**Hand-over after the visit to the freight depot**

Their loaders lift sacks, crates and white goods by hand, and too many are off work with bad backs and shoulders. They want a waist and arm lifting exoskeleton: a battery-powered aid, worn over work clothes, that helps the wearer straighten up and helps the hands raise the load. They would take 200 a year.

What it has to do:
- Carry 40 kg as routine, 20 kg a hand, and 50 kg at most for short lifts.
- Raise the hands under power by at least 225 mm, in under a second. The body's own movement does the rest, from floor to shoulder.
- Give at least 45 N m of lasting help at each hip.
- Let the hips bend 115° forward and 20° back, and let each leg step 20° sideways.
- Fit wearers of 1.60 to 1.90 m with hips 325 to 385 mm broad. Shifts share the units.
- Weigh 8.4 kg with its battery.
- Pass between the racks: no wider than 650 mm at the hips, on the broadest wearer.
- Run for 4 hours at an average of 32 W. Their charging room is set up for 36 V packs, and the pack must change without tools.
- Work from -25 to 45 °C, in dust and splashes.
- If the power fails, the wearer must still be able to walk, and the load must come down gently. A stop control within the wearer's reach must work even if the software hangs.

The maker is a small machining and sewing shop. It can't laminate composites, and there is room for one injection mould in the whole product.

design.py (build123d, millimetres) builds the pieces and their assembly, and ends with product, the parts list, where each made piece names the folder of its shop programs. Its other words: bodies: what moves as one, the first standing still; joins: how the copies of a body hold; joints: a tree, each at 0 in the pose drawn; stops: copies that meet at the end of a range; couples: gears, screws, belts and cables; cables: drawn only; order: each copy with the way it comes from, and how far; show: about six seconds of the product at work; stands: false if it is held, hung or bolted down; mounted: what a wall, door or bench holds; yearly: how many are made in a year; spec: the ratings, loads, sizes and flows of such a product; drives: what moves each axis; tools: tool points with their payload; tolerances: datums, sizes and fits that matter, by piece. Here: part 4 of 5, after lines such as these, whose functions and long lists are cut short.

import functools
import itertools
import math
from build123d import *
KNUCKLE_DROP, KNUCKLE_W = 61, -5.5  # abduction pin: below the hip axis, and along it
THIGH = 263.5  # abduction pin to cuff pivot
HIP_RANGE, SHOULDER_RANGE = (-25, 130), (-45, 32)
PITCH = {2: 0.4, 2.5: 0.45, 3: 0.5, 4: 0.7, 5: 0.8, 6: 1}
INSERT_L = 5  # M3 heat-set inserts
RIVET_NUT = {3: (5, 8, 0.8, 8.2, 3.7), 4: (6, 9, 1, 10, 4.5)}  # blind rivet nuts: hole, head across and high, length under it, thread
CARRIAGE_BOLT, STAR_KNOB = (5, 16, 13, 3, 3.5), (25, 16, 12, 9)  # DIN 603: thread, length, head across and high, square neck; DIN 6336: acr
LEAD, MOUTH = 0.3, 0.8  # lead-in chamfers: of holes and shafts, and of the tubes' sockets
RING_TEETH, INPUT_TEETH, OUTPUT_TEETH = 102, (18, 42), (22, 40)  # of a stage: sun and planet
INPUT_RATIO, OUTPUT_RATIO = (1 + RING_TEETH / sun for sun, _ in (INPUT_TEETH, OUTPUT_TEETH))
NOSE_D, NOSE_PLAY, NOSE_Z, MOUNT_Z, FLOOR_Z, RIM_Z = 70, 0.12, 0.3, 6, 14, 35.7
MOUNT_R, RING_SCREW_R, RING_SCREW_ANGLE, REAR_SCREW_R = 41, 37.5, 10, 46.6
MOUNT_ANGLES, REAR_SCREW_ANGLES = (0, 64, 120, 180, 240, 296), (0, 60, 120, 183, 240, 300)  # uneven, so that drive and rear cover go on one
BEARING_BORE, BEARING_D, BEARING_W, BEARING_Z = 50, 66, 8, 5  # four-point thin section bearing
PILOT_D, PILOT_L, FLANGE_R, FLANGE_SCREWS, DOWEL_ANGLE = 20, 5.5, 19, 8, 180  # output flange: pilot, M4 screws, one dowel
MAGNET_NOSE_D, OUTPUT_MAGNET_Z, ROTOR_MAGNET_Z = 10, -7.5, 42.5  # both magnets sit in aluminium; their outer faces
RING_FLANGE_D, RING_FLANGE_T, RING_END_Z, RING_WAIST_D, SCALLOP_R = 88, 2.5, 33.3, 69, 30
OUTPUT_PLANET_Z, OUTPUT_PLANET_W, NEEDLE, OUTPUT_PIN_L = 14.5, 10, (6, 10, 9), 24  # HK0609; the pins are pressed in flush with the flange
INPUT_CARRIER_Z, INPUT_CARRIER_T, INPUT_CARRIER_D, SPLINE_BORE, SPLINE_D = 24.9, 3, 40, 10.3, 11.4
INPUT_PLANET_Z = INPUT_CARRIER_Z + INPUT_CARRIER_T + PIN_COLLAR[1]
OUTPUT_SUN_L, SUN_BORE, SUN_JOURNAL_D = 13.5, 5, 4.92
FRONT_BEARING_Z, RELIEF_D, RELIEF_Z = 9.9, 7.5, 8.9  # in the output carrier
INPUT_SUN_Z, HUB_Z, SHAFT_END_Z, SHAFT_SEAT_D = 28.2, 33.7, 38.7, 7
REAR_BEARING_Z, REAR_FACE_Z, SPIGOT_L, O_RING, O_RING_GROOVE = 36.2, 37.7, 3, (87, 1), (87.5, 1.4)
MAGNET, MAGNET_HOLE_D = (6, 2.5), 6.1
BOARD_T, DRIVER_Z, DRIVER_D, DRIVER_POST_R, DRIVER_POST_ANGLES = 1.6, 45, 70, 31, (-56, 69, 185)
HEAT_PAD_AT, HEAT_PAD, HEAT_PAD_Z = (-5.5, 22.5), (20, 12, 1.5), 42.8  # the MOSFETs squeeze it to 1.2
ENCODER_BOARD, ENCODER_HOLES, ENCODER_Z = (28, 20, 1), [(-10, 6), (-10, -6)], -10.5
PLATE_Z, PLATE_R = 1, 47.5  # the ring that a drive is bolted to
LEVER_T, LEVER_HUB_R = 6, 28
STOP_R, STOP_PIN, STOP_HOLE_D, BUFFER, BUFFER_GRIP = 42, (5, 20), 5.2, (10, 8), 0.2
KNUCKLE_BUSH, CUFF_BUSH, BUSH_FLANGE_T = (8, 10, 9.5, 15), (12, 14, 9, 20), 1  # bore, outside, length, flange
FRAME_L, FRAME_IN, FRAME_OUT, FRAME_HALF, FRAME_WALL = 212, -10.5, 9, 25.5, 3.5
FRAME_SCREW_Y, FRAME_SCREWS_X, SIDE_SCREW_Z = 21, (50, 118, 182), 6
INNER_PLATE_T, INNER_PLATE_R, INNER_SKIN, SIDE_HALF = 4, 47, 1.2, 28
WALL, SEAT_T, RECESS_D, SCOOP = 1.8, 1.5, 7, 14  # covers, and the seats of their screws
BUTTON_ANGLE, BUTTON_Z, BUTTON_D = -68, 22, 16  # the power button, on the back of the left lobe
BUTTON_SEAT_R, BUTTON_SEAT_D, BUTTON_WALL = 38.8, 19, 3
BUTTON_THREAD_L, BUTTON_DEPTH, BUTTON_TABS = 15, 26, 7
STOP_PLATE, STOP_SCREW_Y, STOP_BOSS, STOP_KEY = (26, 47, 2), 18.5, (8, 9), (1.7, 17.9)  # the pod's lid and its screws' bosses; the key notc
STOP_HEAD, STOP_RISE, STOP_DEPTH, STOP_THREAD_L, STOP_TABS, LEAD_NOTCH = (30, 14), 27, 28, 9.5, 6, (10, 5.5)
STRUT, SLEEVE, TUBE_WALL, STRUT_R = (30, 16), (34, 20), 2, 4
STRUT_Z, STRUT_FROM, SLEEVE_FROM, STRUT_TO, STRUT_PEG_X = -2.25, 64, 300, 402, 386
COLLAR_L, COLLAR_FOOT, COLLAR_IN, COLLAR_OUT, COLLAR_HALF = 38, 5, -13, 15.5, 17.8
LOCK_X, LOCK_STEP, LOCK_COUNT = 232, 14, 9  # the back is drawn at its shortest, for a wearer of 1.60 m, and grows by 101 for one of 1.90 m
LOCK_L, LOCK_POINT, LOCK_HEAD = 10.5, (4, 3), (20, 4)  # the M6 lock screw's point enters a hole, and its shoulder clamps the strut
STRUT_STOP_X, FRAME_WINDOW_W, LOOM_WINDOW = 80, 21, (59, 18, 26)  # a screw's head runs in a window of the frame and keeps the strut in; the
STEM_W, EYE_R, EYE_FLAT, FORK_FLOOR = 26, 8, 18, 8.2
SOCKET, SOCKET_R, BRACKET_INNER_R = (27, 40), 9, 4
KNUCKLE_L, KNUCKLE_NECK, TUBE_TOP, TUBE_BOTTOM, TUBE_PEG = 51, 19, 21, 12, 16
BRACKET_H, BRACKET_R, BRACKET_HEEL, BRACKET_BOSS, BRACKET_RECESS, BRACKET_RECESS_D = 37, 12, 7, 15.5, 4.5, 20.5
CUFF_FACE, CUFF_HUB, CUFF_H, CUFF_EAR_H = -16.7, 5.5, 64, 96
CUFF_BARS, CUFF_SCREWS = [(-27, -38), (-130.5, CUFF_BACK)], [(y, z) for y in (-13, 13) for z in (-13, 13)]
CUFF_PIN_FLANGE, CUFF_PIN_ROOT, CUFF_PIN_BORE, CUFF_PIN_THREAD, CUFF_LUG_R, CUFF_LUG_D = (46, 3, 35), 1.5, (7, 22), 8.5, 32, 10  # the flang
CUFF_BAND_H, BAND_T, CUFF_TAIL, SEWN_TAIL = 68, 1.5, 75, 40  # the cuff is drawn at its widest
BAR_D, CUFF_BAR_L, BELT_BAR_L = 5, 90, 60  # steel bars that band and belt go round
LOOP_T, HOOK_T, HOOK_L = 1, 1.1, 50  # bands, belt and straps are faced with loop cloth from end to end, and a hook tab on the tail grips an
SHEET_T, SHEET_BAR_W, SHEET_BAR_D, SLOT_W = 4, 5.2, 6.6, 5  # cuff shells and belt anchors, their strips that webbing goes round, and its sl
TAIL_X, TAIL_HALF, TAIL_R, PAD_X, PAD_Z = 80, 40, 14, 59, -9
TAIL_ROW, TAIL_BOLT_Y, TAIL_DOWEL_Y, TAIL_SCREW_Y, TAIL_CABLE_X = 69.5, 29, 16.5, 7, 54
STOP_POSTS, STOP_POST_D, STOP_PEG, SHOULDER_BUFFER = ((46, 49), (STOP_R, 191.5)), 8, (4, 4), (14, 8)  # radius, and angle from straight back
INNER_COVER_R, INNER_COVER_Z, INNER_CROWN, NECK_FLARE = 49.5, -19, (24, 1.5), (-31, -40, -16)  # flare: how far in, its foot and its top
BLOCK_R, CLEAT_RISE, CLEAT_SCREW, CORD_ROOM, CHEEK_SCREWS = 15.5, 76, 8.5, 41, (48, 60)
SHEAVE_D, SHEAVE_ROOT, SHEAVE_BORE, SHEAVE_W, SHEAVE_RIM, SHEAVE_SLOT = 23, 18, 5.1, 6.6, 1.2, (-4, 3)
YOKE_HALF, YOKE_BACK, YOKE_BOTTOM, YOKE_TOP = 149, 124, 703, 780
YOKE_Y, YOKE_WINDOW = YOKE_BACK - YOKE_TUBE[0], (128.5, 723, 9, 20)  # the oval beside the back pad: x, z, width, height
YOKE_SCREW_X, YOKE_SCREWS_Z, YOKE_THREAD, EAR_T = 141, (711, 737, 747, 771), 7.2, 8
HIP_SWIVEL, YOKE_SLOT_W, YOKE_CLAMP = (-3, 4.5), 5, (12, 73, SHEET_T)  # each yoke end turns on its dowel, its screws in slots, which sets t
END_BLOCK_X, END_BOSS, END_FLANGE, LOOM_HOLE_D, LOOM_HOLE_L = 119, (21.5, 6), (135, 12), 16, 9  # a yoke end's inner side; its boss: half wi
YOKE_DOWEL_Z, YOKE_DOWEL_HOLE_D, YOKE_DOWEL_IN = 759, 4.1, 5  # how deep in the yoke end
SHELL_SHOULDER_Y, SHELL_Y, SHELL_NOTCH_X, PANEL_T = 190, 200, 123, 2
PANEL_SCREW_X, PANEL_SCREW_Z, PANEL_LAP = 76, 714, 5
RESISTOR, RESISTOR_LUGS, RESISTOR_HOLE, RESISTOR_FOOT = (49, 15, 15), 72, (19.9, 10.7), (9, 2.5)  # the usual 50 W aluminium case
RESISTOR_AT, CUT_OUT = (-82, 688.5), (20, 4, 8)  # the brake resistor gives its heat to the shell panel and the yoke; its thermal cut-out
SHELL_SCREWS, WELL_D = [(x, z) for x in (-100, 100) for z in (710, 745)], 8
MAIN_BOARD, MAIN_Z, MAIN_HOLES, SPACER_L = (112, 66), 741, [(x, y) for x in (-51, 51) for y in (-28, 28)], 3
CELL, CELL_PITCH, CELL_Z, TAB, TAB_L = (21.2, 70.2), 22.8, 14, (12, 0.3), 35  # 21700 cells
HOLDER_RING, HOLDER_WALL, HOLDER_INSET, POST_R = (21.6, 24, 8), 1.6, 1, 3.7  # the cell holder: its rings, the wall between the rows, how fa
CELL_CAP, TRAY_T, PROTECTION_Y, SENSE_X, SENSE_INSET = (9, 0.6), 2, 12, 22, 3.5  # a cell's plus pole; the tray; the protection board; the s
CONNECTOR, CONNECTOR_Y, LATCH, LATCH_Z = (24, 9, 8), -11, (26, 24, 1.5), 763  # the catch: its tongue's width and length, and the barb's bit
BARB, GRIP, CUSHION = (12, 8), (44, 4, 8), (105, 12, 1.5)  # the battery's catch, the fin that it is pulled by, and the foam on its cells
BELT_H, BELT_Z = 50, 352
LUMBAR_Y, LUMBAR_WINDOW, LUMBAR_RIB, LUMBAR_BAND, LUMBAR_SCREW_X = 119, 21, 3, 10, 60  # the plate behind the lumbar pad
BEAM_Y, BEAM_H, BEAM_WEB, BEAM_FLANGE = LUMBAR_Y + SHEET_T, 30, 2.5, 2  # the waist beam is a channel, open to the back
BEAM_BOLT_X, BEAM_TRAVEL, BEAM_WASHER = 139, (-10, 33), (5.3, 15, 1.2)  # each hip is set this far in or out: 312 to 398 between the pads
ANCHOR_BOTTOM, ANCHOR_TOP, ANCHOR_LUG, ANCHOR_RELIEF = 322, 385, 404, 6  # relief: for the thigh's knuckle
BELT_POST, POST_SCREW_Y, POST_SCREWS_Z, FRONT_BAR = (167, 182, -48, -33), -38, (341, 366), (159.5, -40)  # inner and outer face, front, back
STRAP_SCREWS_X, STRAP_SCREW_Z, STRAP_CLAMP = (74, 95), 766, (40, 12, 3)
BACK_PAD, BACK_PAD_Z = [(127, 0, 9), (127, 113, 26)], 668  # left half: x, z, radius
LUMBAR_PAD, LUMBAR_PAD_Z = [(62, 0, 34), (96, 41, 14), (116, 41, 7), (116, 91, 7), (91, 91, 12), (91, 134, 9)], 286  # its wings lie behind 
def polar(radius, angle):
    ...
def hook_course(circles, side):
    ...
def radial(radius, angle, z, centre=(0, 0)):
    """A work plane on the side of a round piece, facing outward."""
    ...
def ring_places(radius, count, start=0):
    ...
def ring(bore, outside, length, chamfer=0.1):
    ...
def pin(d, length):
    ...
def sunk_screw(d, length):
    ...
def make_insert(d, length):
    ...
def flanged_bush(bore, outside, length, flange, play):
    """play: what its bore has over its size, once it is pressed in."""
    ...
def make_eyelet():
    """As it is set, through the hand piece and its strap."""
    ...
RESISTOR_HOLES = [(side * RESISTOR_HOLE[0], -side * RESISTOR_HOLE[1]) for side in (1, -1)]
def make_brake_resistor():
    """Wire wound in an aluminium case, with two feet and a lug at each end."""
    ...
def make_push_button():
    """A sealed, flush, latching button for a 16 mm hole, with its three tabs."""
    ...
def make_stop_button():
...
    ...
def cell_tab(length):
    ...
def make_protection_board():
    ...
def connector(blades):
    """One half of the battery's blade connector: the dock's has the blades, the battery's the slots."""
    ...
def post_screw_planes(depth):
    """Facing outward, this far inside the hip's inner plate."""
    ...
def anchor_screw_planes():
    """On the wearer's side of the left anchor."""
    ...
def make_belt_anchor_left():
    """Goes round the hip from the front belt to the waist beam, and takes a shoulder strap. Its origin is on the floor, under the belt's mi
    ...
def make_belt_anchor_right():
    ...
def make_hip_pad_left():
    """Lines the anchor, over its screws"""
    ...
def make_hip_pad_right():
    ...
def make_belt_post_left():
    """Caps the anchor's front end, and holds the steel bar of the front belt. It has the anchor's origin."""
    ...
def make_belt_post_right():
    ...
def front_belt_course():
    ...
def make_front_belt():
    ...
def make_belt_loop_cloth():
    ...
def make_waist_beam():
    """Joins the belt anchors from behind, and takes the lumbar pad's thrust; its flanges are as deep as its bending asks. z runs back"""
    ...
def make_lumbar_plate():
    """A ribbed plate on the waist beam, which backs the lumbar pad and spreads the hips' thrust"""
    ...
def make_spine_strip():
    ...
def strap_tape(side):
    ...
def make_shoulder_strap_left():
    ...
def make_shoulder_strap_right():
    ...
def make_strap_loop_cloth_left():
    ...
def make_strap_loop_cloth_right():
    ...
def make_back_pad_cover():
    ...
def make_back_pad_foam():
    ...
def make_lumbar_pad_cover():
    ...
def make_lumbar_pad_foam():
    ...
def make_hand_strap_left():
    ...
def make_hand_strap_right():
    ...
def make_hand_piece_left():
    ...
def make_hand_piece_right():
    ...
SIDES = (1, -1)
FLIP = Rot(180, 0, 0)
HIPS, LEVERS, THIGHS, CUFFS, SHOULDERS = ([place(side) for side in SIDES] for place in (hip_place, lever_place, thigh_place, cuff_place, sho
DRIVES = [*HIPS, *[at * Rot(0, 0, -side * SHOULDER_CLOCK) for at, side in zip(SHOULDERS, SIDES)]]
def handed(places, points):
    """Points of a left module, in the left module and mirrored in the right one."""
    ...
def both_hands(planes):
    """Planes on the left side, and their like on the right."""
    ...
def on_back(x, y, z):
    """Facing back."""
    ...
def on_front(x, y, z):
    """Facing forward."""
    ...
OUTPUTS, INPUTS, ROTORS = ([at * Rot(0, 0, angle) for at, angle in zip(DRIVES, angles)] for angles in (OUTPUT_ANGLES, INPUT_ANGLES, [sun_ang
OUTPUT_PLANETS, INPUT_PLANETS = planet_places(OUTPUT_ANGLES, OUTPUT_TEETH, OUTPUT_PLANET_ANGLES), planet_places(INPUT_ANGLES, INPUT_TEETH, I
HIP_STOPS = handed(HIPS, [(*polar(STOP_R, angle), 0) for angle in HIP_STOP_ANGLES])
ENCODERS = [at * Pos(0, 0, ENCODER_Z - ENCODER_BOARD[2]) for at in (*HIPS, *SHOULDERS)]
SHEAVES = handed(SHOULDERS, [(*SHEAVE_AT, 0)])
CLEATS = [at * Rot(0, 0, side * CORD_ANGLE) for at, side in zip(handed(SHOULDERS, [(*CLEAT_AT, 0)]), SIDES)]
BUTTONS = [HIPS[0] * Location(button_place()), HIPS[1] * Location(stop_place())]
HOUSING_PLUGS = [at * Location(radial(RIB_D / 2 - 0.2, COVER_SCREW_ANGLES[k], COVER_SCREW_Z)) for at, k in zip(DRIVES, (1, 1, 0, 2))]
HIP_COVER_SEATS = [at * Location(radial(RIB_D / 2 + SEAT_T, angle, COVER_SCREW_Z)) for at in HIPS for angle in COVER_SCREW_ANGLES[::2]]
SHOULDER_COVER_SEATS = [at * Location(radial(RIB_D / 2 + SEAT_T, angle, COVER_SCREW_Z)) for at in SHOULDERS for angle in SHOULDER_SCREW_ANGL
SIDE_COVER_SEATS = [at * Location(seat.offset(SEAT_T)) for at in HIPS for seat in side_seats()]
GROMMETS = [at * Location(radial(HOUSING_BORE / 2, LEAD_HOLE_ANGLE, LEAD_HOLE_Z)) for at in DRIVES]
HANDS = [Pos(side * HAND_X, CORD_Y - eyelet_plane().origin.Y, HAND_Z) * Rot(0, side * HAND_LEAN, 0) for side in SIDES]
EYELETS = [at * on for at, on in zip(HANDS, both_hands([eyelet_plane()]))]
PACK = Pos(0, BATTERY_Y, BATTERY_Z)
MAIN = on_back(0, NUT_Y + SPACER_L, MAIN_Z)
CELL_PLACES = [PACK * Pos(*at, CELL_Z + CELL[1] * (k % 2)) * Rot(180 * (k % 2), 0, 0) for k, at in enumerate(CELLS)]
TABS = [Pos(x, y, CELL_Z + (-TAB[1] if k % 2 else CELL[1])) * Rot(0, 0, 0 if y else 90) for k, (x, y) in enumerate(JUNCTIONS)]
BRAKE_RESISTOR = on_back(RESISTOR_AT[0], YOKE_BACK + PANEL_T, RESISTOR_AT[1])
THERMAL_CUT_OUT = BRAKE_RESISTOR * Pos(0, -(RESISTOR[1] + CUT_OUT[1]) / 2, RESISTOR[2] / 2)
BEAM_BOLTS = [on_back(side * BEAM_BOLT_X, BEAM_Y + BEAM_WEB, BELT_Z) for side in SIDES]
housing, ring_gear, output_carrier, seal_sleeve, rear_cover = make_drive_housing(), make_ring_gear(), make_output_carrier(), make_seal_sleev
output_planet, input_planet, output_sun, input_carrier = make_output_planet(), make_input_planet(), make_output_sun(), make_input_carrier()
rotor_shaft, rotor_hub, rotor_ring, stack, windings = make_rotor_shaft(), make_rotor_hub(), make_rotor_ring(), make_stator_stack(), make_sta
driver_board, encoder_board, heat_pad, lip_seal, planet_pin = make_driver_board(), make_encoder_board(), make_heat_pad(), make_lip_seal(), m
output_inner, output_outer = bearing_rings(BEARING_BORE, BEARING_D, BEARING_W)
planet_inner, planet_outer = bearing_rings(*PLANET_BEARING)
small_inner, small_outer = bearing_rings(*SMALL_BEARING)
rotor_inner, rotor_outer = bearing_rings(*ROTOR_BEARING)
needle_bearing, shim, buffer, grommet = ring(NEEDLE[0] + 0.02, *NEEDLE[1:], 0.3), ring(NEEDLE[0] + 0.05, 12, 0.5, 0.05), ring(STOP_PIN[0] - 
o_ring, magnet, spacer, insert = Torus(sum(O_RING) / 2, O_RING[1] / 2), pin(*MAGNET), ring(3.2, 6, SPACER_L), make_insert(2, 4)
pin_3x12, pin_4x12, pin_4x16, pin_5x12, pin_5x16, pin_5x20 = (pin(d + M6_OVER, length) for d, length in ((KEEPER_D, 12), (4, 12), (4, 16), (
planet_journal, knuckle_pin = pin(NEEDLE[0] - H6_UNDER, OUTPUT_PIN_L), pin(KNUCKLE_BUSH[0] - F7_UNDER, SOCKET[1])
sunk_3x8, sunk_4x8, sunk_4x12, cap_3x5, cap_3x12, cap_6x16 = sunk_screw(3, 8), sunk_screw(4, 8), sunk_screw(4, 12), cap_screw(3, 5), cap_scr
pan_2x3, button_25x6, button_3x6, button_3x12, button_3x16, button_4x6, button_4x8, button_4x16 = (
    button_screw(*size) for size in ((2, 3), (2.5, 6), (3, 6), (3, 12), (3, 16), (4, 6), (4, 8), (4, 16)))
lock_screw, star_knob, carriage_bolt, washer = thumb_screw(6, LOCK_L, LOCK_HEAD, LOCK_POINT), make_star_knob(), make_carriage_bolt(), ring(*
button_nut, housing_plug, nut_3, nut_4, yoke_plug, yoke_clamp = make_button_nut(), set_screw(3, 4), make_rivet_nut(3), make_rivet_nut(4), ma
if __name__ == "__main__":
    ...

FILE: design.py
    hip_frame, inner_plate, strut, sleeve, collar = make_hip_frame(), make_hip_inner_plate(), make_strut(), make_strut_sleeve(), make_strut_collar()
    lever, knuckle, thigh_tube, bracket, cuff_pin, cuff_band = make_hip_lever(), make_thigh_knuckle(), make_thigh_tube(), make_cuff_bracket(), make_cuff_pin(), make_cuff_band()
    sheave, cleat, strap_clamp, cell, tab, eyelet = make_sheave(), make_cord_cleat(), make_strap_clamp(), make_cell(), cell_tab(TAB_L), make_eyelet()
    knuckle_bush, cuff_bush, insert_3, bush_floor = flanged_bush(*KNUCKLE_BUSH, 0.02), flanged_bush(*CUFF_BUSH, 0.05), make_insert(3, INSERT_L), SOCKET[0] / 2 - BRACKET_RECESS
    pole_ring, cuff_loop_cloth = ring(CELL_CAP[0] + 2, CELL[0] - 0.8, CELL_CAP[1], 0.05), make_cuff_loop_cloth()
    cuff_tape, belt_tape = webbing(hook_course(cuff_course(), 1), CUFF_BAND_H, HOOK_T), webbing(hook_course(front_belt_course(), -1), BELT_H, HOOK_T)
    assembly = Compound(children=[
        BACK * make_yoke(),  # Yoke-1
        *[at * yoke_plug for at in (BACK, Pos(0, YOKE_Y, YOKE_BOTTOM) * Rot(0, 0, 180))],  # Yoke plug
        *[on_back(x, YOKE_BACK, z) * nut_3 for x, z in YOKE_NUTS[3]],  # Yoke rivet nut
        *[on_back(x, YOKE_BACK, z) * nut_4 for x, z in YOKE_NUTS[4]],  # Strap rivet nut
        BACK * make_yoke_end_left(),  # Yoke end left-1
        BACK * make_yoke_end_right(),  # Yoke end right-1
        *[on_front(side * YOKE_SCREW_X, YOKE_Y, YOKE_CLAMP_Z) * yoke_clamp for side in SIDES],  # Yoke clamp
        *[on_front(side * YOKE_SCREW_X, YOKE_Y - YOKE_CLAMP[2], z) * sunk_screw(4, 25) for side in SIDES for z in YOKE_SCREWS_Z],  # Yoke screw with thread lock
        *[on_front(side * YOKE_SCREW_X, YOKE_BACK + YOKE_DOWEL_IN - LEAD, YOKE_DOWEL_Z) * pin_4x12 for side in SIDES],  # Yoke dowel
        *[loom_hole_place(side) * Pos(0, 0, LEAD) * ring(LOOM_HOLE_D - 3, LOOM_HOLE_D + 0.6, END_BOSS[1], 0.5) for side in SIDES],  # Loom grommet
        BACK * make_back_shell(),  # Back shell-1
        BACK * make_shell_panel(),  # Shell panel-1
        BACK * make_hump_panel(),  # Hump panel-1
        *[on_back(side * PANEL_SCREW_X, YOKE_BACK + PANEL_T, PANEL_SCREW_Z) * button_3x6 for side in SIDES],  # Panel screw
        *[on_back(x, NUT_Y + WALL, z) * button_3x12 for x, z in SHELL_SCREWS],  # Shell screw
        MAIN * make_main_board(),  # Main board-1
        *[MAIN * Pos(*at, -SPACER_L) * spacer for at in MAIN_HOLES],  # Board spacer
        *[MAIN * Pos(*at, BOARD_T) * button_3x16 for at in MAIN_HOLES],  # Main board screw
        BRAKE_RESISTOR * make_brake_resistor(),  # Brake resistor-1
        *[BRAKE_RESISTOR * Pos(*at, RESISTOR_FOOT[1]) * button_3x6 for at in RESISTOR_HOLES],  # Resistor screw
        THERMAL_CUT_OUT * Box(*CUT_OUT),  # Thermal cut-out-1
        PACK * Pos(0, CONNECTOR_Y) * connector(True),  # Dock connector-1
        PACK * make_battery_case(),  # Battery case-1
        PACK * make_battery_lid(),  # Battery lid-1
        *[PACK * Pos(*at, LID_T) * FLIP * insert_3 for at in BATTERY_POSTS],  # Battery insert
        *[PACK * Pos(*at) * FLIP * sunk_3x8 for at in BATTERY_POSTS],  # Battery screw
        *[at * cell for at in CELL_PLACES],  # Cell
        PACK * Pos(0, 0, CELL_Z + HOLDER_INSET) * make_cell_holder(),  # Cell holder-1
        *[at * Pos(0, 0, CELL[1] - CELL_CAP[1]) * pole_ring for at in CELL_PLACES],  # Insulating ring
        *[PACK * at * tab for at in TABS],  # Cell tab
        *[PACK * Pos(*at, CELL_Z - TAB[1]) * cell_tab(TAB[0]) for at in (CELLS[0], CELLS[-1])],  # End tab
        PACK * Pos(0, 0, TRAY_Z) * make_cell_tray(),  # Cell tray-1
        *[PACK * Pos(0, side * CELL_PITCH / 2, ROOF_Z - CUSHION[2] / 2) * Box(*CUSHION) for side in SIDES],  # Cell cushion
        PACK * Pos(0, PROTECTION_Y, LID_T) * make_protection_board(),  # Protection board-1
        PACK * Pos(0, CONNECTOR_Y) * connector(False),  # Battery connector-1
        *[at * housing for at in DRIVES],  # Drive housing
        *[at * housing_plug for at in HOUSING_PLUGS],  # Housing plug
        *[at * Pos(0, 0, NOSE_Z) * lip_seal for at in DRIVES],  # Output seal
        *[at * Pos(0, 0, BEARING_Z) * output_outer for at in DRIVES],  # Output bearing outer ring
        *[at * Pos(0, 0, BEARING_Z) * output_inner for at in OUTPUTS],  # Output bearing inner ring
        *[at * output_carrier for at in OUTPUTS],  # Output carrier
        *[at * seal_sleeve for at in OUTPUTS],  # Seal sleeve
        *[at * Pos(0, 0, OUTPUT_MAGNET_Z) * magnet for at in OUTPUTS],  # Output encoder magnet
        *[at * Pos(*polar(FLANGE_R, DOWEL_ANGLE), 0.5 - LEVER_T) * pin_4x16 for at in OUTPUTS],  # Flange dowel
        *[at * planet_journal for at in OUTPUT_PLANETS],  # Output planet pin
        *[at * Pos(0, 0, FLOOR_Z) * shim for at in OUTPUT_PLANETS],  # Planet shim
        *[at * Pos(0, 0, OUTPUT_PLANET_Z + 0.1) * output_planet for at in OUTPUT_PLANETS],  # Output planet
        *[at * Pos(0, 0, OUTPUT_PLANET_Z + 0.6) * needle_bearing for at in OUTPUT_PLANETS],  # Planet needle bearing
        *[at * ring_gear for at in DRIVES],  # Ring gear
        *[at * on * Pos(0, 0, FLOOR_Z + RING_FLANGE_T) * sunk_3x8 for at in DRIVES for on in ring_places(RING_SCREW_R, 6, RING_SCREW_ANGLE)],  # Ring screw
        *[at * Pos(0, 0, INPUT_CARRIER_Z + INPUT_CARRIER_T - OUTPUT_SUN_L) * output_sun for at in INPUTS],  # Output sun
        *[at * Pos(0, 0, INPUT_CARRIER_Z) * input_carrier for at in INPUTS],  # Input carrier
        *[at * Pos(0, 0, INPUT_CARRIER_Z + INPUT_CARRIER_T) * planet_pin for at in INPUT_PLANETS],  # Input planet pin
        *[at * Pos(0, 0, INPUT_PLANET_Z) * planet_inner for at in INPUT_PLANETS],  # Planet bearing inner ring
        *[at * Pos(0, 0, INPUT_PLANET_Z) * planet_outer for at in INPUT_PLANETS],  # Planet bearing outer ring
        *[at * Pos(0, 0, INPUT_PLANET_Z) * input_planet for at in INPUT_PLANETS],  # Input planet
        *[at * stack for at in DRIVES],  # Stator stack
        *[at * windings for at in DRIVES],  # Stator windings
        *[at * grommet for at in GROMMETS],  # Lead grommet
        *[at * rotor_shaft for at in ROTORS],  # Rotor shaft
        *[at * rotor_hub for at in ROTORS],  # Rotor hub
        *[at * rotor_ring for at in ROTORS],  # Rotor ring
        *[at * Pos(0, 0, ROTOR_MAGNET_Z - MAGNET[1]) * magnet for at in ROTORS],  # Rotor encoder magnet
        *[at * Pos(0, 0, FRONT_BEARING_Z) * small_outer for at in OUTPUTS],  # Front rotor bearing outer ring
        *[at * Pos(0, 0, FRONT_BEARING_Z) * small_inner for at in ROTORS],  # Front rotor bearing inner ring
        *[at * Pos(0, 0, REAR_BEARING_Z) * rotor_outer for at in DRIVES],  # Rear rotor bearing outer ring
        *[at * Pos(0, 0, REAR_BEARING_Z) * rotor_inner for at in ROTORS],  # Rear rotor bearing inner ring
        *[at * rear_cover for at in DRIVES],  # Rear cover
        *[at * Pos(0, 0, RIM_Z - SPIGOT_L / 2) * o_ring for at in DRIVES],  # Housing O-ring
        *[at * Pos(*polar(REAR_SCREW_R, angle), REAR_FACE_Z) * button_25x6 for at in DRIVES for angle in REAR_SCREW_ANGLES],  # Rear cover screw
        *[at * Pos(*HEAT_PAD_AT, HEAT_PAD_Z) * heat_pad for at in DRIVES],  # Thermal pad
        *[at * Pos(0, 0, DRIVER_Z + BOARD_T) * FLIP * driver_board for at in DRIVES],  # Driver board
        *[at * Pos(*polar(DRIVER_POST_R, angle), DRIVER_Z + BOARD_T) * button_25x6 for at in DRIVES for angle in DRIVER_POST_ANGLES],  # Driver board screw
        *[at * Pos(*polar(MOUNT_R, angle), PLATE_Z) * FLIP * sunk_4x12 for at in DRIVES for angle in MOUNT_ANGLES],  # Mount screw
        *[at * on * Pos(0, 0, -LEVER_T) * FLIP * sunk_4x12 for at in OUTPUTS for on in ring_places(FLANGE_R, FLANGE_SCREWS, 180 / FLANGE_SCREWS)],  # Flange screw
        *[at * Pos(0, 0, MOUNT_Z - STOP_PIN[1] - 0.2) * pin_5x20 for at in HIP_STOPS],  # Stop pin
        *[at * Pos(0, 0, PLATE_Z - BUFFER[1]) * buffer for at in HIP_STOPS],  # Hip buffer
        *[at * encoder_board for at in ENCODERS],  # Encoder board
        *[at * Pos(*on, ENCODER_BOARD[2]) * pan_2x3 for at in ENCODERS for on in ENCODER_HOLES],  # Encoder screw
        *[at * Pos(*on) * insert for at in ENCODERS[2:] for on in ENCODER_HOLES],  # Encoder insert
        *[at * hip_frame for at in HIPS],  # Hip frame
        *[at * inner_plate for at in HIPS],  # Hip inner plate
        *[at * Pos(x, side * FRAME_SCREW_Y, FRAME_IN - INNER_PLATE_T) * FLIP * sunk_screw(4, 10) for at in HIPS for x in FRAME_SCREWS_X for side in SIDES],  # Inner plate screw
        HIPS[0] * make_hip_cover_left(),  # Hip cover left-1
        HIPS[1] * make_hip_cover_right(),  # Hip cover right-1
        *[at * button_3x6 for at in (*HIP_COVER_SEATS, *SHOULDER_COVER_SEATS, *SIDE_COVER_SEATS)],  # Cover screw
        BUTTONS[0] * make_push_button(),  # Power button-1
        BUTTONS[1] * make_stop_button(),  # Stop button-1
        *[at * Pos(0, 0, -wall) * button_nut for at, wall in zip(BUTTONS, (BUTTON_WALL, STOP_PLATE[2]))],  # Button nut
        BUTTONS[1] * make_stop_plate(),  # Stop plate-1
        *[HIPS[1] * seat * insert_3 for seat in STOP_SEATS],  # Stop plate insert
        *[HIPS[1] * seat * Pos(0, 0, STOP_PLATE[2]) * button_3x6 for seat in STOP_SEATS],  # Stop plate screw
        HIPS[0] * make_side_cover_left(),  # Side cover left-1
        HIPS[1] * make_side_cover_right(),  # Side cover right-1
        *[at * Location(strut_place(STRUT_FROM)) * strut for at in HIPS],  # Strut
        *[at * Location(strut_place(SLEEVE_FROM)) * sleeve for at in HIPS],  # Strut sleeve
        *[at * Pos(STRUT_PEG_X, 0, STRUT_Z + STRUT[1] / 2 - TUBE_WALL) * pin_5x12 for at in HIPS],  # Strut peg
        *[at * Pos(STRUT_STOP_X, 0, STRUT_Z + STRUT[1] / 2) * cap_3x5 for at in HIPS],  # Strut stop screw
        *[at * Location(strut_place(FRAME_L)) * collar for at in HIPS],  # Strut collar
        *[at * Location(strut_place(FRAME_L + COLLAR_FOOT)) * Pos(side * FRAME_SCREW_Y, 0) * cap_3x12 for at in HIPS for side in SIDES],  # Collar screw
        *[at * Pos(LOCK_X, 0, STRUT_Z + STRUT[1] / 2 + LOCK_L) * lock_screw for at in HIPS],  # Lock screw
        *[at * lever for at in LEVERS],  # Hip lever
        *[at * Location(radial(STEM_W / 2, angle, KNUCKLE_W, (KNUCKLE_DROP, 0))) * knuckle_bush for at in LEVERS for angle in (90, -90)],  # Knuckle bush
        *[at * knuckle for at in THIGHS],  # Thigh knuckle
        *[at * Location(radial(-SOCKET[1] / 2, 90, 0)) * knuckle_pin for at in THIGHS],  # Knuckle pin
        *[at * Pos(0, 0, TUBE_BOTTOM - THIGH) * thigh_tube for at in THIGHS],  # Thigh tube
        *[at * Location(radial(SOCKET[0] / 2, angle, z)) * button_3x6 for at in THIGHS for angle, z in ((0, -TUBE_TOP - TUBE_PEG), (180, TUBE_BOTTOM + TUBE_PEG - THIGH))],  # Tube screw
        *[at * Pos(0, 0, -THIGH) * bracket for at in THIGHS],  # Cuff bracket
        *[at * Location(radial(x, angle, 0)) * cuff_bush for at in CUFFS for x, angle in ((BRACKET_BOSS, 180), (bush_floor, 0))],  # Cuff bush
        *[at * Location(radial(CUFF_PIN_FROM, 0, 0)) * cuff_pin for at in CUFFS],  # Cuff pin
        *[at * Location(radial(CUFF_PIN_FROM + CUFF_PIN_L, 0, 0)) * ring(4.3, 16, 1) for at in CUFFS],  # Cuff washer
        *[at * Location(radial(CUFF_PIN_FROM + CUFF_PIN_L + 1, 0, 0)) * button_4x8 for at in CUFFS],  # Cuff screw
        CUFFS[0] * make_cuff_post_left(),  # Cuff post left-1
        CUFFS[1] * make_cuff_post_right(),  # Cuff post right-1
        *[at * Pos(*CUFF_BARS[0], -CUFF_BAR_L / 2) * pin(BAR_D, CUFF_BAR_L) for at in CUFFS],  # Cuff bar
        CUFFS[0] * make_cuff_shell_left(),  # Cuff shell left-1
        CUFFS[1] * make_cuff_shell_right(),  # Cuff shell right-1
        *[at * Location(on) * insert_3 for at in CUFFS for on in cuff_screw_planes(CUFF_FACE - CUFF_HUB)],  # Cuff insert
        *[at * Location(on) * sunk_screw(3, 12) for at in CUFFS for on in cuff_screw_planes(CUFF_PIN_FROM - CUFF_PIN_FLANGE[1])],  # Cuff shell screw
        *[at * cuff_band for at in CUFFS],  # Cuff band
        *[at * cuff_loop_cloth for at in CUFFS],  # Cuff loop cloth
        *[at * cuff_tape for at in CUFFS],  # Cuff tape
        SHOULDERS[0] * make_shoulder_plate_left(),  # Shoulder plate left-1
        SHOULDERS[1] * make_shoulder_plate_right(),  # Shoulder plate right-1

        *[at * ring(STOP_POST_D - BUFFER_GRIP, *SHOULDER_BUFFER, 0.3) for at in handed(SHOULDERS, [(*on, PLATE_Z - SHOULDER_BUFFER[1]) for on in SHOULDER_STOPS])],  # Shoulder buffer
        *[at * Pos(TAIL_ROW, side * TAIL_BOLT_Y, MOUNT_Z - 6.5) * cap_6x16 for at in SHOULDERS for side in SIDES],  # Shoulder bolt
        *[at * Pos(TAIL_ROW, side * TAIL_DOWEL_Y, PAD_Z - EAR_T + 0.5) * pin_5x16 for at in SHOULDERS for side in SIDES],  # Shoulder dowel
        SHOULDERS[0] * make_shoulder_cover_left(),  # Shoulder cover left-1
        SHOULDERS[1] * make_shoulder_cover_right(),  # Shoulder cover right-1
        SHOULDERS[0] * make_inner_cover_left(),  # Inner cover left-1
        SHOULDERS[1] * make_inner_cover_right(),  # Inner cover right-1
        *[at * Pos(TAIL_ROW, side * TAIL_SCREW_Y, INNER_COVER_Z) * FLIP * button_3x6 for at in SHOULDERS for side in SIDES],  # Inner cover screw
        SHOULDERS[0] * make_guide_arm_left(),  # Guide arm left-1
        SHOULDERS[1] * make_guide_arm_right(),  # Guide arm right-1
        SHEAVES[0] * make_tip_cheek_left(),  # Tip cheek left-1
        SHEAVES[1] * make_tip_cheek_right(),  # Tip cheek right-1
        *[at * Pos(0, 0, SHEAVE_SLOT[0] + 0.2) * sheave for at in SHEAVES],  # Sheave
        *[at * Pos(0, 0, -LEVER_T) * pin_5x12 for at in SHEAVES],  # Sheave pin
        *[at * pin_3x12 for at in handed(SHEAVES, [(*KEEPER_AT, -LEVER_T)])],  # Keeper pin
        *[at * Pos(x, 0, LEVER_T) * sunk_4x12 for at in SHEAVES for x in CHEEK_SCREWS],  # Cheek screw
        *[at * cleat for at in CLEATS],  # Cord cleat
        *[at * Pos(0, side * CLEAT_SCREW, LEVER_T) * sunk_4x12 for at in CLEATS for side in SIDES],  # Cleat screw
        HANDS[0] * make_hand_piece_left(),  # Hand piece left-1
        HANDS[1] * make_hand_piece_right(),  # Hand piece right-1
        HANDS[0] * make_hand_strap_left(),  # Hand strap left-1
        HANDS[1] * make_hand_strap_right(),  # Hand strap right-1
        *[at * eyelet for at in EYELETS],  # Eyelet
        make_belt_anchor_left(),  # Belt anchor left-1
        make_belt_anchor_right(),  # Belt anchor right-1
        *[at * sunk_4x8 for at in both_hands(anchor_screw_planes())],  # Anchor screw with thread lock
        make_hip_pad_left(),  # Hip pad left-1
        make_hip_pad_right(),  # Hip pad right-1
        make_belt_post_left(),  # Belt post left-1
        make_belt_post_right(),  # Belt post right-1
        *[at * insert_3 for at in both_hands(post_screw_planes(SHEET_T))],  # Belt post insert
        *[at * sunk_3x8 for at in both_hands(post_screw_planes(0))],  # Belt post screw
        *[Pos(side * FRONT_BAR[0], FRONT_BAR[1], ANCHOR_BOTTOM) * pin(BAR_D, BELT_BAR_L) for side in SIDES],  # Belt bar
        Pos(0, 0, BELT_Z) * make_front_belt(),  # Front belt-1
        Pos(0, 0, BELT_Z) * make_belt_loop_cloth(),  # Belt loop cloth-1
        *[Pos(0, 0, BELT_Z) * Rot(0, turn, 0) * belt_tape for turn in (0, 180)],  # Belt tape
        on_back(0, BEAM_Y, BELT_Z) * make_waist_beam(),  # Waist beam-1
        *[on_front(side * BEAM_BOLT_X, LUMBAR_Y, BELT_Z) * carriage_bolt for side in SIDES],  # Beam screw
        *[at * washer for at in BEAM_BOLTS],  # Beam washer
        *[at * Pos(0, 0, BEAM_WASHER[2]) * star_knob for at in BEAM_BOLTS],  # Beam knob
        on_front(0, BEAM_Y, LUMBAR_PAD_Z) * make_lumbar_plate(),  # Lumbar plate-1
        *[on_back(side * LUMBAR_SCREW_X, BEAM_Y + BEAM_WEB, BELT_Z) * button_4x6 for side in SIDES],  # Lumbar plate screw
        Location(Plane.YZ) * make_spine_strip(),  # Spine strip-1
        on_front(0, YOKE_Y, BACK_PAD_Z) * make_back_pad_foam(),  # Back pad foam-1
        on_front(0, YOKE_Y, BACK_PAD_Z) * make_back_pad_cover(),  # Back pad cover-1
        on_front(0, LUMBAR_Y, LUMBAR_PAD_Z) * make_lumbar_pad_foam(),  # Lumbar pad foam-1
        on_front(0, LUMBAR_Y, LUMBAR_PAD_Z) * make_lumbar_pad_cover(),  # Lumbar pad cover-1
        make_shoulder_strap_left(),  # Shoulder strap left-1
        make_shoulder_strap_right(),  # Shoulder strap right-1
        make_strap_loop_cloth_left(),  # Strap loop cloth left-1
        make_strap_loop_cloth_right(),  # Strap loop cloth right-1
        strap_tape(1),  # Strap tape left-1
        strap_tape(-1),  # Strap tape right-1
        *[on_back(side * sum(STRAP_SCREWS_X) / 2, YOKE_BACK + BAND_T, STRAP_SCREW_Z) * strap_clamp for side in SIDES],  # Strap clamp
        *[on_back(side * x, YOKE_BACK + BAND_T + STRAP_CLAMP[2], STRAP_SCREW_Z) * button_4x16 for side in SIDES for x in STRAP_SCREWS_X],  # Strap screw
    ])


# ================================================================ product
HANDED = ("left", "right")
AXES = ("left hip", "right hip", "left shoulder", "right shoulder")


def point(place, x=0, y=0, z=0):
    return [round(v, 3) for v in (place * Pos(x, y, z)).position]


def way(place, x=0, y=0, z=1):
    return [round(v, 6) for v in (place * Pos(x, y, z)).position - place.position]


def some(piece, k, each=1):
    """The copies of a piece in the k-th module."""
    return [f"{piece}-{k * each + n + 1}" for n in range(each)]


def one(piece, k=0):
    return f"{piece}-{k + 1}"


def put(copies, place=None, direction=(0, 0, 1), travel=40):
    step = {"put": [copies] if isinstance(copies, str) else copies}
    return step if place is None else {**step, "from": way(place, *direction), "travel": travel}


def made(material, finish, *names):
    return {name: {"folder": name.lower().replace(" ", "_"), "material": material, "finish": finish} for name in names}


def bought(name, *names, **more):
    return {piece: {"bought": name, **more} for piece in names}


def male(d, pitch, length):
    return [{"male": True, "d": d, "pitch": pitch, "from": [0, 0, 0], "to": [0, 0, -length]}]


def female(d, start, end):
    return [{"male": False, "d": d, "pitch": PITCH[d], "from": [0, 0, start], "to": [0, 0, end]}]


def pairs(*names):
    return [f"{name} {hand}" for name in names for hand in HANDED]


ANODISED, COVER, WEBBING = "#262725 anodised aluminium", "#272825 plastic", "#3e3d42 fabric"
BLACK = {"finish": "blackened steel"}
MOTOR = "frameless torque motor, outer rotor, stator 81 x 8, 36 V, 1.7 N m, 2.4 N m peak, with thermistor"
OUTPUT_BEARING = "thin section bearing 50 x 66 x 8, four-point, 5 kN"
# Screws go in with thread lock, which also seals the drives' through holes; those that hold plastic, and those of the settings, have a nylon patch instead.
# The ball bearings are sealed on both sides. The gears run in grease.
pieces = {
    **made("aluminium 6061-T6", ANODISED, "Yoke", "Yoke plug", "Shell panel", "Stop plate", "Strut collar", "Drive housing", "Rear cover", *pairs("Tip cheek"), "Cord cleat", "Strap clamp", "Strut", "Strut sleeve"),
    **made("aluminium 6061-T6", "#424244 anodised aluminium", "Thigh tube"),
    **made("aluminium 7075-T6", ANODISED, "Hip frame", "Hip inner plate", "Hip lever", "Thigh knuckle", "Cuff bracket", "Waist beam", "Lumbar plate", "Yoke clamp",
           *pairs("Cuff shell", "Yoke end", "Shoulder plate", "Guide arm", "Belt anchor")),
    **made("aluminium 7075-T6", "aluminium", "Output carrier", "Rotor hub"),
    **made("case-hardening steel 16MnCr5", "steel", "Output planet", "Input planet", "Output sun", "Rotor shaft"),
    **made("alloy steel 42CrMo4", "steel", "Ring gear", "Input carrier", "Input planet pin"),
    **made("alloy steel 42CrMo4", "nickel", "Cuff pin"),
    **made("stainless steel 304", "stainless steel", "Seal sleeve"),
    **made("acetal (POM)", "black plastic", "Sheave"),
    **made("PC-ABS", COVER, "Back shell"),
    **made("ABS", COVER, "Hump panel", "Cell tray"),
    **made("PA12", COVER, "Battery case", "Battery lid", "Cell holder", *pairs("Hip cover", "Side cover", "Shoulder cover", "Inner cover", "Cuff post", "Belt post")),
    **made("fabric", WEBBING, "Front belt", "Belt loop cloth", "Cuff band", "Cuff loop cloth", *pairs("Shoulder strap", "Strap loop cloth", "Hand piece", "Hand strap")),
    **made("fabric", "#28282b fabric", "Spine strip", "Back pad cover", "Lumbar pad cover"),
    **made("foam", "black foam", "Back pad foam", "Lumbar pad foam", *pairs("Hip pad")),
    **made("FR4", "green", "Main board", "Driver board", "Encoder board"),
    **bought(MOTOR, "Stator stack", material="laminated silicon steel", finish="steel", grams=90),
    **bought(MOTOR, "Stator windings", material="copper", finish="copper", grams=62),
    **bought(MOTOR, "Rotor ring", material="steel ring with neodymium magnets", finish="nickel", grams=60),
    **bought(OUTPUT_BEARING, "Output bearing outer ring", material="bearing steel", finish="ground steel", grams=37),
    **bought(OUTPUT_BEARING, "Output bearing inner ring", material="bearing steel", finish="ground steel", grams=25.4),
    **bought("BEARING 625", "Planet bearing inner ring", "Planet bearing outer ring"),
    **bought("BEARING 684", "Front rotor bearing inner ring", "Front rotor bearing outer ring"),
    **bought("BEARING 6801", "Rear rotor bearing inner ring", "Rear rotor bearing outer ring"),
    **bought("drawn cup needle bearing HK0609, 6 x 10 x 9", "Planet needle bearing", material="bearing steel", finish="bright steel", grams=2.5),
    **bought("shim ring 6 x 12 x 0.5, steel, DIN 988", "Planet shim", material="spring steel", finish="steel", grams=0.3),
    **bought("rotary lip seal G 50 x 58 x 4, NBR", "Output seal", material="rubber NBR", finish="black rubber", grams=4),
    **bought("ORING 87x1", "Housing O-ring"),
    **bought("sealing sleeve for a 7 mm hole, 5 x 7.4 x 3", "Lead grommet", material="rubber", finish="black rubber", grams=0.1),
    **bought("slit rubber sleeve for a 16 mm hole, 13 x 16.6 x 6", "Loom grommet", material="rubber", finish="black rubber", grams=0.6),
    **bought("thermal pad 20 x 12 x 1.5, 3 W/mK", "Thermal pad", material="silicone", finish="#8fa6c4 rubber", grams=1),
    **bought("MAGNET 6x2.5", "Output encoder magnet", "Rotor encoder magnet"),
    **bought("polyurethane buffer sleeve 4.8 x 10 x 8", "Hip buffer", material="rubber", finish="black rubber", grams=0.6),
    **bought("polyurethane buffer sleeve 7.8 x 14 x 8", "Shoulder buffer", material="rubber", finish="black rubber", grams=1),
    **bought("flanged composite bush 8 x 10 x 9.5, flange 15", "Knuckle bush", material="mild steel strip with sintered bronze and PTFE lining", finish="steel", grams=2.75),
    **bought("flanged plain bush 12 x 14 x 9, flange 20, plastic", "Cuff bush", material="filled pa6 with solid lubricant", finish="dark grey plastic", grams=0.8),
    **{piece: {"bought": f"hardened dowel pin {d} {fit} x {length}, steel", "material": "hardened steel, 60 HRC", "finish": "ground steel", "grams": round(d * d * length * 0.00617, 1)}
       for piece, d, fit, length in (("Output planet pin", NEEDLE[0], "h6", OUTPUT_PIN_L), ("Knuckle pin", KNUCKLE_BUSH[0], "f7", SOCKET[1]), ("Flange dowel", 4, "m6", 16),
                                     ("Stop pin", STOP_PIN[0], "m6", STOP_PIN[1]), ("Shoulder dowel", 5, "m6", 16))},
    **bought("ISO2338 3x12", "Keeper pin"),
    **bought("ISO2338 4x12", "Yoke dowel"),
    **bought("ISO2338 5x12", "Strut peg", "Sheave pin"),
    **{piece: {"bought": f"parallel pin {BAR_D} h8 x {length}, stainless steel", "material": "stainless steel 304", "finish": "stainless steel", "grams": round(BAR_D ** 2 * length * 0.0062, 1)}
       for piece, length in (("Cuff bar", CUFF_BAR_L), ("Belt bar", BELT_BAR_L))},
    **bought("ISO4026 M3x4", "Housing plug", **BLACK),
    **bought("ISO10642 M3x8", "Ring screw", "Battery screw", "Belt post screw", **BLACK),
    **bought("ISO10642 M3x12", "Cuff shell screw", **BLACK),
    **bought("ISO10642 M4x8", "Anchor screw with thread lock", **BLACK),
    **bought("ISO10642 M4x10", "Inner plate screw", **BLACK),
    **bought("ISO10642 M4x12", "Mount screw", "Flange screw", "Cheek screw", "Cleat screw", **BLACK),
    **bought("ISO10642 M4x25", "Yoke screw with thread lock", **BLACK),
    **bought("ISO4762 M3x5", "Strut stop screw", **BLACK),
    **bought("ISO4762 M3x12", "Collar screw", **BLACK),
    **bought("ISO4762 M6x16", "Shoulder bolt", **BLACK),
    **bought("ISO7045 M2x3", "Encoder screw"),
    **bought("ISO7380 M2.5x6", "Rear cover screw", "Driver board screw", **BLACK),
    **bought("ISO7380 M3x6", "Cover screw", "Inner cover screw", "Panel screw", "Tube screw", "Resistor screw", "Stop plate screw", **BLACK),
    **bought("ISO7380 M3x12", "Shell screw", **BLACK),
    **bought("ISO7380 M3x16", "Main board screw", **BLACK),
    **bought("ISO7380 M4x6", "Lumbar plate screw", **BLACK),
    **bought("ISO7380 M4x8", "Cuff screw", **BLACK),
    **bought("ISO7380 M4x16", "Strap screw", **BLACK),
    **bought("blind rivet nut M3, flat head, sheet 0.5-2, steel", "Yoke rivet nut", material="zinc steel", finish="zinc steel", grams=0.9, threads=female(3, RIVET_NUT[3][4] - RIVET_NUT[3][3], -RIVET_NUT[3][3])),
    **bought("blind rivet nut M4, flat head, sheet 0.5-3, steel", "Strap rivet nut", material="zinc steel", finish="zinc steel", grams=1.4, threads=female(4, RIVET_NUT[4][4] - RIVET_NUT[4][3], -RIVET_NUT[4][3])),
    **bought("INSERT M2x4", "Encoder insert"),
    **bought("INSERT M3x5", "Battery insert", "Cuff insert", "Belt post insert", "Stop plate insert"),
    **bought("large washer M5, 5.3 x 15 x 1.2, ISO 7093", "Beam washer", material="stainless steel", grams=1.5, **BLACK),
    **bought("large washer M4, 4.3 x 16 x 1", "Cuff washer", material="stainless steel", grams=1.5, **BLACK),
    **bought("eyelet with washer 6 mm, rim 12, brass", "Eyelet", material="brass", finish="black paint", grams=1),
    **bought("hook tape, sew-on, a tab of 50 x 68", "Cuff tape", material="fabric", finish=WEBBING, grams=1.4),
    **bought("hook tape, sew-on, a tab of 50 x 50", "Belt tape", material="fabric", finish=WEBBING, grams=1),
    **bought("hook tape, sew-on, a tab of 50 x 25", *pairs("Strap tape"), material="fabric", finish=WEBBING, grams=0.5),
    **bought("aluminium spacer 3.2 x 6 x 3", "Board spacer", material="aluminium", finish="aluminium", grams=0.2),
    **bought("knurled thumb screw M6 with dog point 4 x 3, plastic head 20", "Lock screw", material="steel", grams=5, threads=male(6, PITCH[6], LOCK_L), **BLACK),
    **bought("carriage bolt M5 x 16, DIN 603, class 8.8", "Beam screw", material="steel", grams=3.9, **BLACK,
             threads=[{"male": True, "d": 5, "pitch": PITCH[5], "from": [0, 0, -CARRIAGE_BOLT[1]], "to": [0, 0, -CARRIAGE_BOLT[4] - 0.8]}]),
    **bought("star knob 25, M5 threaded steel bush with nylon patch, DIN 6336", "Beam knob", material="pa6, glass-filled", finish="black plastic", grams=5.8, threads=female(5, 0, STAR_KNOB[3])),
    **bought("wire-wound resistor in aluminium case, 4.7 ohm 50 W, 500 W for 1 s, with thermal paste", "Brake resistor", material="aluminium", finish="#b8962e anodised aluminium", grams=30),
    **bought("bimetal thermal cut-out 20 x 8 x 4, NC, opens at 90 C, 48 V DC 10 A", "Thermal cut-out", material="PA6", finish="white plastic", grams=2),
    **bought("panel push button 16 mm, latching, flush, 3 A", "Power button", material="stainless steel 304", finish="black paint", grams=16, threads=male(BUTTON_D, 1, BUTTON_THREAD_L)),
    **bought("emergency stop button 16 mm, 30 mm mushroom head, twist release, keyed, 1 NC, 3 A", "Stop button", material="PA6", finish="red plastic", grams=16, threads=male(BUTTON_D, 1, STOP_THREAD_L)),
    **bought("nut M16 x 1, hexagon 18, sold with the button", "Button nut", material="brass", finish="nickel", grams=2.4, threads=[{"male": False, "d": BUTTON_D, "pitch": 1, "from": [0, 0, 0], "to": [0, 0, -3]}]),
    **bought("lithium-ion cell 21700, 3.6 V 4.5 Ah, 16.2 Wh, 45 A", "Cell", material="steel", finish="#3f7f5f plastic", grams=69),
    **bought("self-adhesive foam strip 105 x 12 x 1.5, EPDM", "Cell cushion", material="foam", finish="black foam", grams=0.3),
    **bought("self-adhesive insulating ring for 21700 cells, 11 x 20.4 x 0.6", "Insulating ring", material="card", finish="#4f6b57 plastic", grams=0.15),
    **bought("nickel cell tab 35 x 12 x 0.3", "Cell tab", material="nickel", finish="nickel", grams=1.1),
    **bought("nickel cell tab 12 x 12 x 0.3", "End tab", material="nickel", finish="nickel", grams=0.4),
    **bought("protection board (BMS) for 10 lithium cells, 30 A, balancing, with sense harness and thermistor", "Protection board", material="FR4", finish="green", grams=12),
    **bought("battery blade connector, plug, 5 poles, 30 A", "Dock connector", material="PA6", finish="black plastic", grams=5),
    **bought("battery blade connector, socket, 5 poles, 30 A", "Battery connector", material="PA6", finish="black plastic", grams=5),
}
bodies, joints, joins, couples, stops, drives, cables, order = {"frame": []}, [], [], [], [], [], [], []
WORLD, INWARD, FORWARD, BACKWARD = Location(), (0, 0, -1), (0, -1, 0), (0, 1, 0)


def hinge(name, on, moves, place, axis, **more):
    joints.append({"name": name, "type": "hinge", "on": on, "moves": moves, "at": point(place), "axis": axis, **more})


def group(name, *steps):
    order.append({"group": name, "steps": list(steps)})
    return "@" + name


def threaded(*copies):
    return [{"put": [copy], "in_place": "threaded"} for copy in copies]


def cable(d, finish, points, body="frame"):
    """Through points, each passed on the way from the one before to the one after."""
    ways = [(Vector(points[min(k + 1, len(points) - 1)]) - Vector(at)).normalized() + (Vector(at) - Vector(points[k - 1])).normalized() if 0 < k < len(points) - 1
            else Vector(points[k + (k == 0)]) - Vector(points[k - (k > 0)]) for k, at in enumerate(points)]
    on = body if isinstance(body, list) else [body] * len(points)
    cables.append({"d": d, "finish": finish, "through": [[b, [round(v, 2) for v in at], [round(v, 4) for v in along.normalized()]] for b, at, along in zip(on, points, ways)]})


# ---------------------------------------------------------------- the four drives
for k, (name, at) in enumerate(zip(AXES, DRIVES)):
    def this(piece):
        return one(piece, k)

    output, carrier, rotor, axis = f"{name} output", f"{name} input carrier", f"{name} rotor", way(at, z=-SIDES[k % 2])
    bodies[output] = [*map(this, ("Output carrier", "Output bearing inner ring", "Seal sleeve", "Output encoder magnet", "Flange dowel", "Front rotor bearing outer ring")),
                      *some("Output planet pin", k, 4), *some("Planet shim", k, 4), *some("Flange screw", k, FLANGE_SCREWS)]
    bodies[carrier] = [this("Input carrier"), this("Output sun"), *some("Input planet pin", k, 3), *some("Planet bearing inner ring", k, 3)]
    bodies[rotor] = [*map(this, ("Rotor shaft", "Rotor hub", "Rotor ring", "Rotor encoder magnet", "Front rotor bearing inner ring", "Rear rotor bearing inner ring"))]
    hinge(name, "frame", output, at, axis, range=list(SHOULDER_RANGE if k > 1 else HIP_RANGE))
    hinge(carrier, "frame", carrier, at * Pos(0, 0, INPUT_CARRIER_Z), axis)
    hinge(rotor, "frame", rotor, at * Pos(0, 0, HUB_Z), axis)
    couples += [{"follows": carrier, "drive": name, "ratio": OUTPUT_RATIO, "between": [this("Output sun"), one("Output planet", 4 * k)], "planet": True},
                {"follows": rotor, "drive": carrier, "ratio": INPUT_RATIO, "between": [this("Rotor shaft"), one("Input planet", 3 * k)], "planet": True}]
    drives.append({"joint": name, "by": [this("Stator stack"), this("Rotor ring")], "rated": 51, "peak": 70, "speed": 120 if k > 1 else 200, "brake": False})
    wheels = {"Output": [], "Input": []}
    for stage, on, driver, places, teeth, z, bearing in (("Output", output, name, OUTPUT_PLANETS, OUTPUT_TEETH, OUTPUT_PLANET_Z, ["Planet needle bearing"]),
                                                         ("Input", carrier, carrier, INPUT_PLANETS, INPUT_TEETH, INPUT_PLANET_Z, ["Planet bearing outer ring", "Planet bearing inner ring"])):
        each = len(places) // len(DRIVES)
        for n in range(each * k, each * k + each):
            body, planet = f"{name} {stage.lower()} planet {n % each + 1}", one(f"{stage} planet", n)
            bodies[body] = [planet, one(bearing[0], n)]
            hinge(body, on, body, places[n] * Pos(0, 0, z), axis)
            couples.append({"follows": body, "drive": driver, "ratio": -RING_TEETH / teeth[1], "between": [planet, this("Ring gear")], "planet": True})
            joins += [[one(bearing[0], n), planet, "press"], [one(f"{stage} planet pin", n), this(f"{stage} carrier"), "press"]]
            wheels[stage].append(put(group(body, put(planet), put([one(part, n) for part in bearing], at)), at))
    joins += [[inner, journal, "glue"] for inner, journal in zip(some("Planet bearing inner ring", k, 3), some("Input planet pin", k, 3))]
    # The rotor shaft is a light press in its front bearing. An anvil through the output carrier backs the inner ring and the shaft's tip until the rear cover is on, so the output magnet goes in last
    joins += [[this(a), this(b), how] for a, b, how in (
        ("Output seal", "Drive housing", "press"), ("Output bearing outer ring", "Drive housing", "press"), ("Output bearing inner ring", "Output carrier", "press"), ("Seal sleeve", "Output carrier", "glue"),
        ("Output encoder magnet", "Output carrier", "glue"), ("Flange dowel", "Output carrier", "press"), ("Front rotor bearing outer ring", "Output carrier", "press"), ("Output sun", "Input carrier", "press"),
        ("Stator stack", "Ring gear", "glue"), ("Lead grommet", "Drive housing", "press"), ("Rotor hub", "Rotor shaft", "press"), ("Rotor ring", "Rotor hub", "glue"), ("Rotor encoder magnet", "Rotor hub", "glue"),
        ("Front rotor bearing inner ring", "Rotor shaft", "press"), ("Rear rotor bearing inner ring", "Rotor hub", "press"), ("Rear rotor bearing outer ring", "Rear cover", "press"), ("Thermal pad", "Rear cover", "glue"))]
    group(f"{name} drive",
          put(this("Drive housing")), put(this("Housing plug"), HOUSING_PLUGS[k]), put(this("Output seal"), at, INWARD), put(this("Lead grommet"), GROMMETS[k]),
          put(group(output, put(this("Output carrier")), put(some("Output planet pin", k, 4), at), put(this("Flange dowel"), at, INWARD),
                    put([this("Front rotor bearing outer ring"), this("Front rotor bearing inner ring")], at), put([this("Output bearing outer ring"), this("Output bearing inner ring")], at, INWARD),
                    put(this("Seal sleeve"), at, INWARD), put(some("Planet shim", k, 4), at)), at, travel=60),
          put(this("Ring gear"), at), put(some("Ring screw", k, 6), at), put([this("Stator stack"), this("Stator windings")], at), *wheels["Output"],
          put(group(carrier, put(this("Input carrier")), put(this("Output sun"), at, INWARD), put(some("Input planet pin", k, 3), at), *wheels["Input"]), at),
          put(group(rotor, put(this("Rotor shaft")), put(this("Rotor hub"), at), put(this("Rotor ring"), at, INWARD), put(this("Rotor encoder magnet"), at),
                    put([this("Rear rotor bearing outer ring"), this("Rear rotor bearing inner ring")], at)), at),
          put(group(f"{name} rear cover", put(this("Rear cover")), put(this("Housing O-ring"), at, INWARD), put(this("Thermal pad"), at)), at),
          put(some("Rear cover screw", k, 6), at), put(this("Driver board"), at), put(some("Driver board screw", k, 3), at), put(this("Output encoder magnet"), at, INWARD))


def joint_steps(k, plate, lever, buffers):
    """A drive goes on its plate, then the buffers and the lever."""
    at = DRIVES[k]
    return [put(plate), put(f"@{AXES[k]} drive", at), put(some("Mount screw", k, 6), at, INWARD), put(buffers, at, INWARD), put(lever, at, INWARD), put(some("Flange screw", k, FLANGE_SCREWS), at, INWARD)]


# ---------------------------------------------------------------- hips, thighs, shoulders and arms
side_steps, cover_steps, harness_steps = [], [], []
